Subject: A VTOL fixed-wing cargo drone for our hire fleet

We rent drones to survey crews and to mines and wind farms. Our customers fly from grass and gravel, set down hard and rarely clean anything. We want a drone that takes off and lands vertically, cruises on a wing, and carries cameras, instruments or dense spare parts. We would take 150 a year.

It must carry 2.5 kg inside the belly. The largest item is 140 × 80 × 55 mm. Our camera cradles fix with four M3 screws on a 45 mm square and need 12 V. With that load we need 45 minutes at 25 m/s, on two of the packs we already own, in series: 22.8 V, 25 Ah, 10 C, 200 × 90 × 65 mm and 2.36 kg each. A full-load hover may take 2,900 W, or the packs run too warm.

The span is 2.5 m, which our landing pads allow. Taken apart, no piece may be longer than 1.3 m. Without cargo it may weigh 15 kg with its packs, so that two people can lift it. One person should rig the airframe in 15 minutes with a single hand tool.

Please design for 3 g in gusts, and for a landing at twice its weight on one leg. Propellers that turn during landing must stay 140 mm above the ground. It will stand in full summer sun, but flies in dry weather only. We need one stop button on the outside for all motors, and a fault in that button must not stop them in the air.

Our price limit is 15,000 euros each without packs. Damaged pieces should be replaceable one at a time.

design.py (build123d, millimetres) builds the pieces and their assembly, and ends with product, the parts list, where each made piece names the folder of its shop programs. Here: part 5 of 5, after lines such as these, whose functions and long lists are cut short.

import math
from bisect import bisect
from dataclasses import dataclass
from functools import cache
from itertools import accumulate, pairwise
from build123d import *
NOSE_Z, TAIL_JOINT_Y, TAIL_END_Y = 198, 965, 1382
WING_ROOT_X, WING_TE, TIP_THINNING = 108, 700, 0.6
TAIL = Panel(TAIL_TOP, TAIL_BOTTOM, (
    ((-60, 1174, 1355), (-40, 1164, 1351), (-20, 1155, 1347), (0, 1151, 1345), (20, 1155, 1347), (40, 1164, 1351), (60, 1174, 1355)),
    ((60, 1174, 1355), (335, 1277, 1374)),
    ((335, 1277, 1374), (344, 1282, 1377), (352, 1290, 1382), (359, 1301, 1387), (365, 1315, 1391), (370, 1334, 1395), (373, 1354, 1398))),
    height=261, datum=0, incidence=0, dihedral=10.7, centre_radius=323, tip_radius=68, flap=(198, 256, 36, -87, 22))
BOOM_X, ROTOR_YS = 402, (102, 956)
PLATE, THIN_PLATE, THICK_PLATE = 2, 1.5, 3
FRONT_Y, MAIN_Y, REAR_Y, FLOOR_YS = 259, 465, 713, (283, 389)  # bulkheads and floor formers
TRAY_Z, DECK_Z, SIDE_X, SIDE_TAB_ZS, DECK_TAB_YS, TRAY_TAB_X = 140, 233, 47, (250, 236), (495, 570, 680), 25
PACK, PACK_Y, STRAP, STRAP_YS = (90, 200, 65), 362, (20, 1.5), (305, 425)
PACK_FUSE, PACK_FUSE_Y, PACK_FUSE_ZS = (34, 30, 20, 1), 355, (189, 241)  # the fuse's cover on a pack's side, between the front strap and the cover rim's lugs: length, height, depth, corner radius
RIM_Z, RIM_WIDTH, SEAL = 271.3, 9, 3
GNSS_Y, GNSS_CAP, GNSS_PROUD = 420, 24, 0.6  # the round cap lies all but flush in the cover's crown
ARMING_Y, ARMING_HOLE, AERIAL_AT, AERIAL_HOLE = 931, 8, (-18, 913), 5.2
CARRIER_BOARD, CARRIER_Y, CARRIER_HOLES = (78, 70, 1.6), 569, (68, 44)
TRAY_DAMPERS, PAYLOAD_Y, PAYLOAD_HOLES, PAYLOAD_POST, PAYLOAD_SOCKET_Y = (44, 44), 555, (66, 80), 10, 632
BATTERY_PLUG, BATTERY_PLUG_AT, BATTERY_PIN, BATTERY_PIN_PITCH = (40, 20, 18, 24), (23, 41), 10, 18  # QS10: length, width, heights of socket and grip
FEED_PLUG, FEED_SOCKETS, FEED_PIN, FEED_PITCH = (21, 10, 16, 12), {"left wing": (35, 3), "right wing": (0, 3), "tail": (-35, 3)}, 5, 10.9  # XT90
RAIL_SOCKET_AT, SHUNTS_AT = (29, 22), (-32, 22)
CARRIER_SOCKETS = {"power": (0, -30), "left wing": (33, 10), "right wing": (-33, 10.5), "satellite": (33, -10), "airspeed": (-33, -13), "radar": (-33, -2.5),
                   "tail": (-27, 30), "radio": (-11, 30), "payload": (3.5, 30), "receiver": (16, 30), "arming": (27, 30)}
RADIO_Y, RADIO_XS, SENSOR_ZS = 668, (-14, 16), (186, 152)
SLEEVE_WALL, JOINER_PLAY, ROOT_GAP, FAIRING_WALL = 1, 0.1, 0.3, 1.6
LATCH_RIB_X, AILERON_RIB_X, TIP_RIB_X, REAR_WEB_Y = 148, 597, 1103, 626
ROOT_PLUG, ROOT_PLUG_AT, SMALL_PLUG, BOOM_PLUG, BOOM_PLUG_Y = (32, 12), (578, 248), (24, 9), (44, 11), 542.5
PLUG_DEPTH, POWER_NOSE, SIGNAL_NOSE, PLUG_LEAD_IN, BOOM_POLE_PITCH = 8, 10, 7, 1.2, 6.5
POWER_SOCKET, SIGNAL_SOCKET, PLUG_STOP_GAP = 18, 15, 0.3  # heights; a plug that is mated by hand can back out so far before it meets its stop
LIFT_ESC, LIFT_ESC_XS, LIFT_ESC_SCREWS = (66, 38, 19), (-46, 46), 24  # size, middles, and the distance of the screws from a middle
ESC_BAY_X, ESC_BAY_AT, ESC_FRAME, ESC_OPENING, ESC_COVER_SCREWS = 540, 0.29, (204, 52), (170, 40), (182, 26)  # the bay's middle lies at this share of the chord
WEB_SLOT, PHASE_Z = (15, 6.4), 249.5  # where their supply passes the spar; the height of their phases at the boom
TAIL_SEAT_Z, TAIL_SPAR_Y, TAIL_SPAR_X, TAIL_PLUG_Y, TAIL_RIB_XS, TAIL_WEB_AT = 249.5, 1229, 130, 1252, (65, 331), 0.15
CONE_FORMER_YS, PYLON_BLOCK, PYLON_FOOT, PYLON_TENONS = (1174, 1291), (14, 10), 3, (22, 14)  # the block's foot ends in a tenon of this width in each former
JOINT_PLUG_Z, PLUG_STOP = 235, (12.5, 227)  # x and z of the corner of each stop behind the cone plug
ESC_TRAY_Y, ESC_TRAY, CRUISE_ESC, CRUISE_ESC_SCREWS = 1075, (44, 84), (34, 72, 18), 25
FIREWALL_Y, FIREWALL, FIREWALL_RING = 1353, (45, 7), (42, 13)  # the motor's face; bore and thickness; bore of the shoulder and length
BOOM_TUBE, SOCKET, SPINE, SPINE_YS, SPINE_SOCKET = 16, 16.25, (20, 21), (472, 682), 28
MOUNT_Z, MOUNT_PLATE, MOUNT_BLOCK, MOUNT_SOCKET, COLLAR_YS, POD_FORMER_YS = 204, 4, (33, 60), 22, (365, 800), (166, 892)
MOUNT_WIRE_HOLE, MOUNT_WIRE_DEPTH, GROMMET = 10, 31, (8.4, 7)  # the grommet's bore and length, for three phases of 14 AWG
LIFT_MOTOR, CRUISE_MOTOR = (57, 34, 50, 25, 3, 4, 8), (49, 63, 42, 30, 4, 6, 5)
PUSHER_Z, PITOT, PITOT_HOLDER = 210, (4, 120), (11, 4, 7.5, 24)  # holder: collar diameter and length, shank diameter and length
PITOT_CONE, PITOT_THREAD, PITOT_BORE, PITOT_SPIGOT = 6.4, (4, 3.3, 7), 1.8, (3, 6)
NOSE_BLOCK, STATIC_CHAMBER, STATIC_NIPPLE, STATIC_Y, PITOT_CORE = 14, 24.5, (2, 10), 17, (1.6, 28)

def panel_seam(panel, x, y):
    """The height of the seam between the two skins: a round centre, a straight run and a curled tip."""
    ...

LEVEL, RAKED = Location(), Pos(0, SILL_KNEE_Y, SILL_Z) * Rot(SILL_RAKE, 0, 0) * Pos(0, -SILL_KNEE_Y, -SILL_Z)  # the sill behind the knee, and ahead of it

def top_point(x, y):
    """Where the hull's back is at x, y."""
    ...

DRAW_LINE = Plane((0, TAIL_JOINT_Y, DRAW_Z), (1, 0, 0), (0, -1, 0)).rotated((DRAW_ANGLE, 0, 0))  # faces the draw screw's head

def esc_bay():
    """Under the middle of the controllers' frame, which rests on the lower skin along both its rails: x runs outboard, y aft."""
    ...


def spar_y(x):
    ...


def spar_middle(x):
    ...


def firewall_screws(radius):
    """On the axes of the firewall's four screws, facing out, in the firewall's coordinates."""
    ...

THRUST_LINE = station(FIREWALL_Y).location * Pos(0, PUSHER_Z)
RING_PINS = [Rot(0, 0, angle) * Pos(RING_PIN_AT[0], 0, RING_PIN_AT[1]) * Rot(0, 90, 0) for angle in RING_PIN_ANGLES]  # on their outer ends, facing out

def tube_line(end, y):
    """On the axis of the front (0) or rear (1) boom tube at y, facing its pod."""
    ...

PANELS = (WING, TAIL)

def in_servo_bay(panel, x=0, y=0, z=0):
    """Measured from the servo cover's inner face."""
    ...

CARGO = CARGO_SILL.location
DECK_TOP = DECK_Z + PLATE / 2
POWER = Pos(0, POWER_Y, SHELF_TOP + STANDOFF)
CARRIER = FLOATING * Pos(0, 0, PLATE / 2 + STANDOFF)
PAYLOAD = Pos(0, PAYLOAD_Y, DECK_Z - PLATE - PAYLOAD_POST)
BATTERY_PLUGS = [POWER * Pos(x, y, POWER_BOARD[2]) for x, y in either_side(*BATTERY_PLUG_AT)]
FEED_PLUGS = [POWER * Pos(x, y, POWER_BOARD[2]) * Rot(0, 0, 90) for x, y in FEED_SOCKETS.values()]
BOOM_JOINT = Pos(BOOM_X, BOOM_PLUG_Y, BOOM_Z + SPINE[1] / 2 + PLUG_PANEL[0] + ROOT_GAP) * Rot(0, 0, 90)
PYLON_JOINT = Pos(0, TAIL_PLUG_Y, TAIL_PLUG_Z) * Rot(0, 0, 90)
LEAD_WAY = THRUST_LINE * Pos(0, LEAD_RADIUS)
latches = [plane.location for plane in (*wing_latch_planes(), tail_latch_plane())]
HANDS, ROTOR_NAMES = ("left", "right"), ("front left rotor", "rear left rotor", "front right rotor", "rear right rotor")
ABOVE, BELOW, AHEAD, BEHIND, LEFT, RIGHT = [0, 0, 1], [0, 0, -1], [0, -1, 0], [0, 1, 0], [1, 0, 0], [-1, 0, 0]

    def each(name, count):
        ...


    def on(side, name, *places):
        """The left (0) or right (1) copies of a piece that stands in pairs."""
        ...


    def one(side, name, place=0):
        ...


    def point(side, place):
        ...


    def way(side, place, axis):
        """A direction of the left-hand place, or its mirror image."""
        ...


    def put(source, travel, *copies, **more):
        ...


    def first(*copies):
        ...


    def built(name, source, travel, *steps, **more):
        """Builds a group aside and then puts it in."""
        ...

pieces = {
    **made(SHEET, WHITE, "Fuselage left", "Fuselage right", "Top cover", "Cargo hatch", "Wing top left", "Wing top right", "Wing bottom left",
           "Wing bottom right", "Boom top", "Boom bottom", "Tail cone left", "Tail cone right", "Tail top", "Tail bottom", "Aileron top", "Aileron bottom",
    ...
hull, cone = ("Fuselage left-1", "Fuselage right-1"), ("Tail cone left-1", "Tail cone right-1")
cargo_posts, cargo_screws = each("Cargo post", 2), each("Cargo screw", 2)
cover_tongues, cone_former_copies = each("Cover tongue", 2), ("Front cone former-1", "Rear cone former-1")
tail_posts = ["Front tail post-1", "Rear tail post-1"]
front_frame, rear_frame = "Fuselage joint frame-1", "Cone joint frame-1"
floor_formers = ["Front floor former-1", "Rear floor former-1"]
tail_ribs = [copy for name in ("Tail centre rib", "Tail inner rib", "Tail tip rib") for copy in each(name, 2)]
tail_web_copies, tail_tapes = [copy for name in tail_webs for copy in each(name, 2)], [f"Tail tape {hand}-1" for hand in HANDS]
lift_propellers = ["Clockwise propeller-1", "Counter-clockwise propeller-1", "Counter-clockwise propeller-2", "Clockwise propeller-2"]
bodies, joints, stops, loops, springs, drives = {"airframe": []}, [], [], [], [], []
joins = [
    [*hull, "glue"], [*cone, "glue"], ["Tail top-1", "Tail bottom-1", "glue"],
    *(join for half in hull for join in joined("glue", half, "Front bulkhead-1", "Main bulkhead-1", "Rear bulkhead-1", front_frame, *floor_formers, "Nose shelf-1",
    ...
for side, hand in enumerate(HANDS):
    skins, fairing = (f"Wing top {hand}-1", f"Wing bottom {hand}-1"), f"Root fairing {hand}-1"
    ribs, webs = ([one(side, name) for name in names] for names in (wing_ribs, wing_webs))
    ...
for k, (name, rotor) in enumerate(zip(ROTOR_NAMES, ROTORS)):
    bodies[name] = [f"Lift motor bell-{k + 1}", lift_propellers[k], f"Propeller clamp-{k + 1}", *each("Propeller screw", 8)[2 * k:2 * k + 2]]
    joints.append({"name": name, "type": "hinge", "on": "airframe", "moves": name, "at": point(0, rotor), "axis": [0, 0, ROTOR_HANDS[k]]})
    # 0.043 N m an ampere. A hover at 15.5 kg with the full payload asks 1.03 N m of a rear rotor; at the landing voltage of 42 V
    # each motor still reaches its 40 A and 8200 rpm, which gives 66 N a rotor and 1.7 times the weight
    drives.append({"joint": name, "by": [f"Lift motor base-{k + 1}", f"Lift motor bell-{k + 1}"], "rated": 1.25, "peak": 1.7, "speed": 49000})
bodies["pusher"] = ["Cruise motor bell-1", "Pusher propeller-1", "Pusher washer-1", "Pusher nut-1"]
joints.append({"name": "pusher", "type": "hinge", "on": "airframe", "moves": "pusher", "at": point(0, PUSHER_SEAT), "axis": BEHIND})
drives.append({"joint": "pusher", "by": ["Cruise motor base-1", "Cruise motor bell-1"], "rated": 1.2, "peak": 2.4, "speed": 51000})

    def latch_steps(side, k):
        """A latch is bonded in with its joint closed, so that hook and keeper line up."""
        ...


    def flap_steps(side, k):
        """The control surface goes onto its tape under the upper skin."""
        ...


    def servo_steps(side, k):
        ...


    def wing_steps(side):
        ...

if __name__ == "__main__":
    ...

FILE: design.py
    def boom_steps(side):
        ends = [way(0, tube_line(end, 0).location, (0, 0, 1)) for end in (0, 1)]
        motors = [f"-{2 * side + end + 1}" for end in (0, 1)]
        return [
            *built(f"{HANDS[side]} boom", BELOW, 30, first(one(side, "Boom spine")), put(ABOVE, 15, one(side, "Boom plug")),
                   *(step for end, name in enumerate(("Front", "Rear")) for step in (
                       put(ends[end], 35, one(side, f"{name} boom tube")), put(ends[end], 240, one(side, "Boom collar", end)),
                       put(ends[end], 30, one(side, "Pod former", end)), put(ends[end], 30, one(side, f"{name} motor mount")),
                       put(ends[end], 14, one(side, "Lead grommet", end)))),
                   put(LEFT, 25, *on(side, "Tube pin", *range(4))), put(LEFT, 20, one(side, "Boom tape left")), put(RIGHT, 20, one(side, "Boom tape right")),
                   put(ABOVE, 30, one(side, "Boom top")), put(BELOW, 30, one(side, "Boom bottom")),
                   put(BELOW, 10, one(side, "Bay cover")), put(BELOW, 10, *on(side, "Bay screw", *range(4))),
                   *(put(BELOW, 30, *(f"Lift motor {part}{copy}" for part in ("base", "stator", "bell"))) for copy in motors),
                   put(ABOVE, 25, *each("Lift motor screw", 16)[8 * side:8 * side + 8])),
            put(ABOVE, 40, one(side, "Front boom screw"), one(side, "Rear boom screw")),
        ]

    into_bay = way(0, CARGO, (0, 0, 1))
    under_bay = way(0, CARGO, (0, 0, -1))
    over_rim, under_rim = (way(0, RAKED, (0, 0, up)) for up in (1, -1))
    order = [
        first("Gear block-1"), put(AHEAD, 10, floor_formers[0]), put(BEHIND, 10, floor_formers[1]), put(ABOVE, 100, "Battery tray-1"),
        put(AHEAD, 10, "Front bulkhead-1"), put(BEHIND, 10, "Main bulkhead-1"), put(AHEAD, 20, "Airspeed sensor-1", "Height radar-1"),
        *built("nose shelf", AHEAD, 10, first("Nose shelf-1"), put(ABOVE, 10, *each("Standoff", 4)), put(BELOW, 10, *each("Standoff screw", 4))),
        # The dampers' lips are pulled through the deck and the bare tray while both are open all round
        *built("wing bay", BEHIND, 10,
               first("Deck-1"), put(ABOVE, 10, "Data radio-1", "Control receiver-1", "Payload socket-1", *each("Tray damper", 4)),
               put(BELOW, 10, *each("Payload post", 4)), put(ABOVE, 10, *each("Payload screw", 4)),
               *built("avionics tray", ABOVE, 10, first("Avionics tray-1"), put(ABOVE, 10, *each("Standoff", 8)[4:]), put(BELOW, 10, *each("Standoff screw", 8)[4:])),
               put(LEFT, 10, "Side plate-1"), put(RIGHT, 10, "Side plate-2")),
        put(BEHIND, 10, "Rear bulkhead-1"), put(BEHIND, 15, *each("Front longeron", 2)), put(BEHIND, 15, front_frame), put(AHEAD, 15, "Cone socket-1"),
        put(ABOVE, 15, "Hatch rim-1"), *built("cover rim", over_rim, 15, first("Cover rim-1"), put(under_rim, 5, *each("Rim nut", 2))),
        *built("cargo rim", BELOW, 50, first("Cargo rim-1"), put(into_bay, 5, *each("Cargo nut", 2))),
        put(BELOW, 10, "Front keel tape-1", "Rear keel tape-1"), put(ABOVE, 10, "Back tape-1"), put(LEFT, 120, hull[0]), put(RIGHT, 40, "Aerial seat-1"),
        *built("nose", RIGHT, 40, first("Nose block-1"), put(AHEAD, 35, "Pitot holder-1"), put(AHEAD, 30, "Pitot seal-1"), put(ABOVE, 12, "Static nipple-1")),
        put(RIGHT, 120, hull[1]), put(LEFT, 230, "Main centre sleeve-1", "Rear centre sleeve-1"), {"put": ["Hatch seal-1"], "path": [[0, 0, 1.5], [0, -20, 0], [0, 0, 15]]},
        put(over_rim, 10, "Cover seal-1"), put(ABOVE, 20, "Arming button-1", "Aerial-1"),
        # The boards and the payload plate go in through the hatches, as they are changed later; no wire is soldered to a board
        {"group": "power board", "steps": [first("Power board-1"), put(ABOVE, 10, *each("Battery socket", 2), *each("Feed socket", 3))]},
        {"put": ["@power board"], "path": [[0, 0, 3], [0, 105, 0], [0, 0, 90]]}, put(ABOVE, 10, *each("Board screw", 4)), put(ABOVE, 50, *each("Feed plug", 3)),
        *built("autopilot", ABOVE, 40, first("Carrier board-1"), put(ABOVE, 10, "Autopilot socket-1"), put(ABOVE, 10, "Autopilot-1"), put(BELOW, 10, *each("Autopilot screw", 4))),
        put(ABOVE, 10, *each("Board screw", 8)[4:]),
        {"group": "hatch bar", "steps": [first("Hatch bar-1"), put(BELOW, 5, *each("Bar nut", 3))]},
        {"put": ["@hatch bar"], "path": [[0, 0, -0.5], [0, -36, 0], [0, 0, 45]]}, put(ABOVE, 10, *each("Bar screw", 2)),
        put(BELOW, 110, "Payload plate-1"), put(BELOW, 10, *each("Payload screw", 8)[4:]),
        *(step for side, (hand, outboard) in enumerate(zip(HANDS, (LEFT, RIGHT))) for step in (
            put(outboard, 60, f"Root fairing {hand}-1"), put(outboard, 15, *on(side, "Latch keeper", 0, 1)), put(outboard, 15, one(side, "Wing plug")),
            put(outboard, 60, f"Leg {hand}-1"))),
        put(ABOVE, 20, *each("Leg screw", 4)),
        # The cone's plug hangs on the cruise controller's leads; it is pushed home by hand before the cone slides on and traps it
        put(BEHIND, 15, "Cone plug-1"),
        *built("tail cone", BEHIND, 40,
               first("Fin spar-1"), put(AHEAD, 10, "Front cone former-1"), *built("pylon", BEHIND, 10, first("Pylon rib-1"), put(ABOVE, 10, "Pylon block-1")),
               put(BEHIND, 10, "Rear cone former-1"),
               put(AHEAD, 200, *each("Rear longeron", 2)), put(ABOVE, 35, "Controller tray-1"), put(AHEAD, 15, rear_frame), put(AHEAD, 35, *each("Joint pin", 2)),
               put(LEFT, 60, cone[0]), put(RIGHT, 60, "Firewall ring-1", "Cone tape-1"), put(RIGHT, 60, cone[1]), put(BELOW, 10, "Fin skid-1"),
               *(put(way(0, THRUST_LINE * place, (0, 0, 1)), 10, copy) for place, copy in zip(RING_PINS, each("Ring pin", 4))),
               *(put(way(side, latches[2], (0, 0, 1)), 15, one(side, "Latch keeper", 2)) for side in (0, 1)),
               put(AHEAD, 160, "Cruise controller-1"), put(BELOW, 35, *each("Cruise controller screw", 2)),
               *built("cruise motor", BEHIND, 45, first("Firewall-1"), put(AHEAD, 20, "Firewall grommet-1"),
                      put(BEHIND, 10, *(f"Cruise motor {part}-1" for part in ("base", "stator", "bell"))), put(AHEAD, 15, *each("Cruise motor screw", 4))),
               *(put(way(0, THRUST_LINE * place, (0, 0, 1)), 12, copy) for place, copy in zip(firewall_screws(0), each("Firewall screw", 4)))),
        # The draw screw pulls both joint frames tight, and locks the joint behind its latches
        put(way(0, DRAW_LINE.location, (0, 0, 1)), 55, "Draw screw-1"),
        *built("tailplane", ABOVE, 30,
               first("Tail bottom-1"), put(ABOVE, 30, *(one(side, name, place) for side in (0, 1) for name, place in (("Servo frame", 1), ("Ruddervator web", 0)))),
               *built("tail ribs", ABOVE, 30, first("Tail spar-1"),
                      *built("tail centre ribs", ABOVE, 30, first(tail_ribs[1]), put(LEFT, 10, *tail_posts, "Tail socket-1"), put(LEFT, 10, tail_ribs[0]), put(LEFT, 25, *each("Tail post pin", 4))),
                      put(ABOVE, 30, *tail_ribs[2:4]), put(AHEAD, 20, *tail_tapes), put(BEHIND, 20, *tail_ribs[4:])),
               put(ABOVE, 30, *tail_web_copies),
               *built("upper tail skin", ABOVE, 40, first("Tail top-1"), *flap_steps(0, 1), *flap_steps(1, 1)), *servo_steps(0, 1), *servo_steps(1, 1),
               put(BELOW, 15, "Tail plug-1")),
        put(ABOVE, 35, "Front tail screw-1", "Rear tail screw-1"),
        put(LEFT, 520, "Main joiner-1", "Rear joiner-1"), *wing_steps(0), *wing_steps(1),
        *(step for side in (0, 1) for k in range(3) for step in latch_steps(side, k)), *boom_steps(0), *boom_steps(1),
        put(BELOW, 15, *lift_propellers), put(BELOW, 10, *each("Propeller clamp", 4)), put(BELOW, 20, *each("Propeller screw", 8)),
        put(BEHIND, 30, "Pusher propeller-1"), put(BEHIND, 15, "Pusher washer-1"), put(BEHIND, 15, "Pusher nut-1"), put(AHEAD, 40, "Pitot tube-1"),
        *built("lower pack", ABOVE, 180, first("Battery pack-1"), put(LEFT, 10, "Pack fuse-1")),
        *built("upper pack", ABOVE, 120, first("Battery pack-2"), put(RIGHT, 10, "Pack fuse-2")),
        {"put": each("Battery strap", 2), "in_place": "threaded"}, put(ABOVE, 50, *each("Battery plug", 2)),
        *built("cargo hatch", under_bay, 20, first("Cargo hatch-1"), put(into_bay, 10, "Cargo frame-1"), put(under_bay, 35, *cargo_posts)), put(under_bay, 45, *cargo_screws),
        {"group": "top cover", "steps": [
            first("Top cover-1"), put(BELOW, 55, "Satellite receiver-1"),
            *built("rear cover frame", BELOW, 45, first("Hatch frame-1"), put(ABOVE, 10, "Hatch former-1", "Hatch post-1")),
            *built("front cover frame", under_rim, 50, first("Cover frame-1"), put(over_rim, 10, "Cover former-1", *each("Cover post", 2)), put(under_rim, 15, *cover_tongues))]},
        {"put": ["@top cover"], "path": [[0, -6, 0], [0, 0, 30]]}, put(over_rim, 55, *each("Cover screw", 2)), put(ABOVE, 30, "Hatch screw-1"),
    ]

    def headings(spots):
        """Along the circle through each point and its neighbours."""
        steps = [after - before for before, after in pairwise(spots)]
        inner = [(a / a.length ** 2 + b / b.length ** 2).normalized() for a, b in pairwise(steps)] or [steps[0].normalized()]
        ends = [step * (2 * heading.dot(step) / step.length ** 2) - heading for step, heading in ((steps[0], inner[0]), (steps[-1], inner[-1]))]
        return [ends[0], *inner[:len(spots) - 2], ends[1]]

    def bundle(diameter, cores, *points, twist=0):
        """Cores that run together through these points of the airframe; each has its colour, and its place beside and above the line in diameters.
        Over its last two steps the bundle turns about itself by the twist."""
        spots, turns = [Vector(spot) for spot in points], [*[0] * (len(points) - 2), twist / 2, twist]
        frames = [(spot, heading, heading.cross(Vector(ABOVE)).normalized().rotate(Axis((0, 0, 0), heading), -turn)) for spot, heading, turn in zip(spots, headings(spots), turns)]
        return [{"d": diameter, "finish": f"{colour} rubber",
                 "through": [["airframe", list(spot + (beside * over + beside.cross(heading) * up) * diameter), list(heading)] for spot, heading, beside in frames]}
                for colour, over, up in cores]

    def lead(diameter, colour, *points):
        return bundle(diameter, [(colour, 0, 0)], *points)[0]

    PAIR, STACK = [("red", 0.53, 0), ("black", -0.53, 0)], [("red", 0, 0.53), ("black", 0, -0.53)]
    LOOM = [("black", -1.05, 0), ("red", 0, 0), ("white", 1.05, 0)]  # minus, plus and signal
    FLAT_PHASES, ROUND_PHASES = [("black", k * 1.05, 0) for k in (-1, 0, 1)], [("black", -0.51, -0.29), ("black", 0.51, -0.29), ("black", 0, 0.59)]
    AWG = {8: 6.5, 10: 5, 12: 4, 14: 3.5}  # over the silicone

    def carrier(name):
        return tuple((CARRIER * Pos(*CARRIER_SOCKETS[name], CARRIER_BOARD[2] + 4)).position)

    def sided(side, *points):
        return [(-x if side else x, y, z) for x, y, z in points]

    def placed(place, *points):
        return [tuple((place * Pos(spot)).position) for spot in points]

    def slack(x, y, radius, low, high, turn):
        """One turn of slack, rising; it starts and ends on the left of its centre, heading aft (1) or ahead (-1)."""
        return [(x + radius * math.cos(k * math.pi / 4), y + turn * radius * math.sin(k * math.pi / 4), low + (high - low) * k / 8) for k in range(9)]

    def along_boom(end, *ys):
        return [(BOOM_X, y, tube_line(end, y).origin.Z) for y in ys]

    root_y, root_z = ROOT_PLUG_AT
    esc_front, esc_back = (ESC_TRAY_Y + end * CRUISE_ESC[1] / 2 for end in (-1, 1))
    plug_x, socket_x = WING_ROOT_X - ROOT_GAP - PLUG_DEPTH, WING_ROOT_X + POWER_SOCKET
    cone_socket_y, cone_plug_y = TAIL_JOINT_Y - POWER_SOCKET, TAIL_JOINT_Y + PLUG_DEPTH
    feed_sides = [placed(place, (0, -math.copysign(FEED_PLUG[1] / 2, place.position.X), FEED_PLUG[2] + FEED_PLUG[3] / 2))[0] for place in FEED_PLUGS]
    cruise_supply = [(11, esc_front, 213), (14.8, 1022, 213), *slack(-2, 1012, 17, 214, 229, -1), (14, 1002, 231), (9.5, 988, 233.5), (4, cone_plug_y, JOINT_PLUG_Z)]
    wing_feeds = [[feed_sides[0], (62, 203, 239), (74, 226, 231), (75, FRONT_Y, 227), (73, 380, 226)],
                  [*placed(FEED_PLUGS[1], (0, 0, sum(FEED_PLUG[2:]))), (-8, 198, 258), (-24, 198, 262), (-46, 201, 256), (-65, 212, 246), (-74, 234, 238), (-75, FRONT_Y, 235), (-73, 380, 228)]]

    # Rails. 45.6 V, 63 A in a hover with the full payload and 220 A for seconds (4 x 40 + 60): two packs of 250 A in series on 8 AWG, each behind its own fuse of 200 A, through their anti-spark plugs
    # (180 A, 300 A peak) under the front of the top cover, which are the hard disconnect, and the shunts on the power board.
    # From the power board, each on an XT90 and 10 AWG: 80 A at most behind a fuse of 90 A to each wing plug and its two lift controllers (40 A peak a motor),
    # and 60 A at most behind a fuse of 70 A to the cone plug and the cruise controller.
    # Four converters, each of 5 A behind its own fuse, reach the carrier board on one lead with two pins for each rail of 3 A and six for the return:
    # 7.4 V, 3 A for the two aileron servos; 7.4 V, 3 A for the two ruddervator servos, on doubled pins; 5 V, 3 A for autopilot, radios and sensors (1.7 A);
    # 12 V, 2 A with a trigger and a serial line for the payload socket.
    # Each controller feeds its motor by three phases, 14 AWG through the boom plug or 12 AWG to the pusher, and senses the rotor by back-EMF; there are no encoders and no brakes.
    # The signal leads from the carrier board carry throttle and servo pulses and 7.4 V through the wing and cone plugs. Satellite receiver, data radio,
    # control receiver, airspeed sensor and height radar each have a socket on the carrier board.
    # The latching switch on the back is the stop button: it shuts a gate on the carrier board, behind the autopilot, in all five throttle lines.
    # From take-off until it has landed the autopilot holds that gate open too, so that a contact or lead that fails in flight stops nothing.
    cables = [
        *(wire for side, pack_z in enumerate((190, 246)) for wire in bundle(AWG[8], STACK, *sided(
            side, *placed(BATTERY_PLUGS[0], (BATTERY_PLUG[0] / 2, 0, BATTERY_PLUG[2] + BATTERY_PLUG[3] / 2)), (58.5, 242.4, 249), (65, FRONT_Y - 1, 248),
            (64.5, 264, 247.6), (60, 283, (pack_z + 8 * 246) / 9), (56, 316, (5 * pack_z + 2 * 246) / 7), (PACK[0] / 2 + PACK_FUSE[2] / 2, PACK_FUSE_Y - PACK_FUSE[0] / 2 + 1, (7 * pack_z + 246) / 8)))),
        *bundle(AWG[10], PAIR, feed_sides[2], (-62, 203, 237), (-74, 226, 228), (-75, FRONT_Y, 224), (-73, 380, 212), (-68, MAIN_Y, 206), (-66, 560, 204), (-52, 660, 199),
                (-42, REAR_Y, 197), (-28, 800, 211), (-8, 880, 226), (0, 922, 233.5), (1, cone_socket_y, JOINT_PLUG_Z)),
        # A turn of slack lets the cone plug come 80 out of the cone, and another lets the cruise motor be drawn out as far as its bullet plugs
        *bundle(AWG[10], STACK, *cruise_supply), *bundle(2, [("grey", -1.8, 0)], *cruise_supply),
        *bundle(AWG[12], ROUND_PHASES, (11, esc_back, 211), (11.5, 1138, 209.5), *slack(-4, 1146, 15.5, 210, 219, 1), (11.5, 1154, 219.5), (11.5, CONE_FORMER_YS[0], 218), (11.5, 1230, 217), (11.5, CONE_FORMER_YS[1], 218),
                (7, 1311, 222.5), *placed(LEAD_WAY, (0.5, -0.4, 22), (0, 0, FIREWALL_RING[1] + 1), (0, 0, 6), (0, 0, -3))),
        lead(4, "grey", carrier("tail"), (-27, 620, 259), (-24, 660, 254), (-18, REAR_Y, 250), (-13, 800, 242), (-10, 920, 236.5), (-9, cone_socket_y, JOINT_PLUG_Z)),
        lead(3.5, "grey", (-9, cone_plug_y, JOINT_PLUG_Z), (-10, 1010, 238), (-11, 1100, 233), (-11, 1146, 227), (-11.5, CONE_FORMER_YS[0], 220), (-16, 1200, 208), (-16, 1212, 206),
             (-16, 1222, 206), (-15, 1234, 218), (-13, 1222, 230), (-10, 1210, 218), (-8, 1222, 206), (-7, 1232, 208), (-5.5, 1244, 215), (-4, 1250, 227), *placed(PYLON_JOINT, (0, 1, -PLUG_DEPTH))),
        lead(6, "grey", *placed(POWER, (RAIL_SOCKET_AT[0] + 16, RAIL_SOCKET_AT[1], 8)), (59, 223, 224), (65, 237, 222), (65, 243, 222), (65, FRONT_Y, 222), (68.5, 335, 235), (69, 375, 238), (61, MAIN_Y, 244),
             (57, 480, 247), (SIDE_X, 491, 251), (31, 504, 260), (15, 521, 264), carrier("power")),
        lead(3.5, "grey", carrier("payload"), (3.2, 614, 260), (2, 626, 255), (1, PAYLOAD_SOCKET_Y, DECK_TOP + 12)),
        *bundle(1.1, LOOM, carrier("radio"), (-11, 622, 259), (RADIO_XS[0], RADIO_Y - 20, DECK_TOP + 12)),
        *bundle(1.1, LOOM, carrier("receiver"), (16, 622, 259), (RADIO_XS[1], RADIO_Y - 17, DECK_TOP + 10)),
        lead(2, "black", (RADIO_XS[0] - 9, RADIO_Y + 23, DECK_TOP + 7), (-24, REAR_Y, 242), (-22, 860, 242), (*AERIAL_AT, top_point(*AERIAL_AT).Z - 8)),
        *bundle(1.1, LOOM, carrier("arming"), (26, 622, 259), (22, 660, 254), (14, REAR_Y, 249), (6, 860, 244), (0, ARMING_Y - 4, 246)),
        # A loop beside the packs lets the top cover be laid aside with its receiver plugged in
        lead(3.5, "grey", (20, GNSS_Y, 305), (42, 434, 295), (53, 444, RIM_Z), (54, 432, 252), (54, 392, 242), (54, 376, 224), (55, 394, 207), (59, MAIN_Y, 205), (52, 520, 220),
             (51.5, 543, 241), (SIDE_X, 553, 255), carrier("satellite")),
        *bundle(1.1, LOOM, (-10, 253, SENSOR_ZS[0]), (-30, 250, 187), (-50, FRONT_Y, 188), (-58, 330, 192), (-60, MAIN_Y, 194), (-53, 505, 208), (-52, 535, 228), (-51, 548, 246),
                (-44, 554, 257), carrier("airspeed")),
        *bundle(1.1, LOOM, (-18, 246, SENSOR_ZS[1]), (-36, 248, 164), (-50, FRONT_Y, 178), (-58, 330, 184), (-60, MAIN_Y, 188), (-53, 510, 202), (-52, 544, 226), (-51, 558, 246),
                (-44, 565, 257), carrier("radar")),
        # Silicone hoses for total and static pressure
        lead(4, "white", (0, PITOT_HOLDER[3] + PITOT_SPIGOT[1], NOSE_Z), (0, 60, NOSE_Z - 1), (4, 200, SENSOR_ZS[0]), (4, FRONT_Y - PLATE / 2 - 9, SENSOR_ZS[0])),
        lead(3.5, "white", (0, STATIC_Y + 0.5, NOSE_Z + STATIC_NIPPLE[1] + 1.65), (0, 23, 218), (0, 34, 221), (-2, 70, 213), (-4, 200, SENSOR_ZS[0]), (-4, FRONT_Y - PLATE / 2 - 9, SENSOR_ZS[0])),
    ]
    aileron_plug, tail_plug = (point(0, in_servo_bay(panel, 0, 16, 7)) for panel in PANELS)
    esc_end, esc_gap, boom_plug_z = LIFT_ESC_XS[1] + LIFT_ESC[0] / 2, LIFT_ESC_XS[1] - LIFT_ESC[0] / 2, BOOM_JOINT.position.Z - ROOT_GAP - PLUG_DEPTH
    poles = [BOOM_PLUG_Y + way * 1.5 * BOOM_POLE_PITCH for way in (-1, 1)]
    web_slot = (ESC_BAY_X + 2, spar_y(ESC_BAY_X), spar_middle(ESC_BAY_X))
    splice, fork = (0, 3, 10), (420, 595, 247.5)  # where the supply parts for the two lift controllers, and where the signal lead parts for them and the servo
    for side in (0, 1):
        cables += [
            *bundle(AWG[10], PAIR, *wing_feeds[side], *sided(side, (69, MAIN_Y, 226), (63, 520, 228), (60, 538, 235), (60.5, 549, 240), (67.5, 564.5, 245.5), (84, root_y - 7, root_z), (plug_x, root_y - 7, root_z))),
            lead(4, "grey", *sided(side, carrier("left wing"), (SIDE_X, 582, 258), (64, 585, 252), (80, root_y + 8, root_z), (plug_x, root_y + 8, root_z))),
            *bundle(AWG[10], PAIR, *sided(side, (socket_x, root_y - 7, root_z), (200, root_y - 3, root_z), (370, 585.5, 247.5), (420, 587.4, 247), (480, 594, 246), (508, 599, 246), (519, 599.6, 246), (534, 594.2, 246),
                                          (web_slot[0] - 1.4, *web_slot[1:]), *placed(esc_bay(), (2, 19, 10.8), splice)), twist=90),
            lead(4, "grey", *sided(side, (socket_x, root_y + 8, root_z), (200, root_y + 9, root_z), (370, 593.5, 247.5), fork)),
            *bundle(1.1, LOOM, *sided(side, fork, (445, 596, 250.5), (480, 598, 251.5), (540, 600, 250.5), (AILERON_RIB_X, spar_y(AILERON_RIB_X) + 19, spar_middle(AILERON_RIB_X)),
                                      (aileron_plug[0] - 18, aileron_plug[1] - 2, aileron_plug[2]), aileron_plug)),
            lead(2, "grey", *sided(side, fork, (445, 597.5, 246), (480, 601.5, 246), (508, 605.9, 246), (521, 606.4, 246), (539.5, 598.8, 246), (web_slot[0] + 5.4, *web_slot[1:]),
                                   *placed(esc_bay(), (10, 22, 10), (esc_gap, 14, 10)))),
            lead(2, "grey", *sided(side, *placed(esc_bay(), (esc_gap, 12, 17), (0, 14, 17), (-esc_gap, 12, 17)))),
            *bundle(1.1, LOOM, *sided(side, (SMALL_PLUG[1] / 2, TAIL_PLUG_Y, TAIL.height + 2), (20, TAIL_PLUG_Y, TAIL.height + 2.4),
                                      (TAIL_RIB_XS[0], TAIL_PLUG_Y + 3, panel_seam(TAIL, TAIL_RIB_XS[0], TAIL_SPAR_Y) + 2), (tail_plug[0] - 14, tail_plug[1] - 4, tail_plug[2] - 1.5), tail_plug)),
            *(wire for way in (1, -1) for wire in bundle(AWG[14], STACK, *sided(side, *placed(esc_bay(), splice, (way * 3.8, -7, 10), (way * esc_gap, -14, 10))))),
            # The bends in the phases let the cover come down as far as the controllers' bullet plugs
            *bundle(AWG[14], FLAT_PHASES, *sided(side, *placed(esc_bay(), (esc_end, 2, 9), (esc_end + 10.5, -2.3, 9), (esc_end + 14.8, -12.8, 9), (esc_end + 10.5, -23.3, 9), (esc_end, -27.6, 9),
                                                               (esc_end - 3, -27.6, 9), (60, -27.6, 9), (-60, -27.6, 9), (-86, -25, 10), (-104, -12, 12.5)), (422, poles[0] - 1.5, PHASE_Z), (BOOM_X + BOOM_PLUG[1] / 2, poles[0], PHASE_Z))),
            *bundle(AWG[14], FLAT_PHASES, *sided(side, *placed(esc_bay(), (-esc_end, -6, 9), (-92, -1, 10.5), (-104, 10, 12.5)), (422, poles[1] - 0.5, PHASE_Z), (BOOM_X + BOOM_PLUG[1] / 2, poles[1], PHASE_Z))),
            *(wire for end, way in enumerate((-1, 1)) for wire in bundle(AWG[14], ROUND_PHASES, *sided(
                side, (BOOM_X, poles[end], boom_plug_z), (BOOM_X, poles[end] + way * 6, 219), (BOOM_X, poles[end] + way * 18, 216), (BOOM_X, SPINE_YS[end] - way * (SPINE_SOCKET + 5), 218.5),
                *along_boom(end, SPINE_YS[end] + way * 10, COLLAR_YS[end], POD_FORMER_YS[end], ROTOR_YS[end] - way * (MOUNT_BLOCK[0] + GROMMET[1])),
                (BOOM_X, ROTOR_YS[end] - way * (LIFT_MOTOR[2] / 2 - 8), MOUNT_Z - 5.5)))),
        ]

    def flying(rotors, pusher, roll=0, pitch=0):
        return {**dict.fromkeys(ROTOR_NAMES, rotors), "pusher": pusher, "left aileron servo": roll, "right aileron servo": -roll,
                "left ruddervator servo": pitch, "right ruddervator servo": pitch}

    product = {
        "name": "VTOL fixed-wing cargo drone",
        "yearly": 150,
        "pieces": pieces,
        "bodies": bodies,
        "joins": joins,
        "joints": joints,
        "stops": stops,
        "loops": loops,
        "springs": springs,
        "cables": cables,
        "order": order,
        "drives": drives,
        "tools": [{"on": "Payload plate-1", "at": point(0, PAYLOAD), "payload_kg": 2.5}],
        "balances": True,
        "show": [{"move": flying(1080, 0), "seconds": 1.5, "steady": True}, {"move": flying(1800, 720, pitch=10), "seconds": 1.2, "steady": True},
                 {"move": flying(2160, 1440, roll=20, pitch=-22), "seconds": 1.1, "steady": True}, {"move": flying(2160, 2160, roll=-20, pitch=22), "seconds": 1.2, "steady": True},
                 {"move": flying(2160, 2880), "seconds": 1, "steady": True}],
        "spec": {"size": [2500, None, None], "grams": 11400, "volts": 45.6, "watts": 2900,
                 "loads": [{"on": "Payload plate-1", "newtons": 25, "way": BELOW}]},
    }
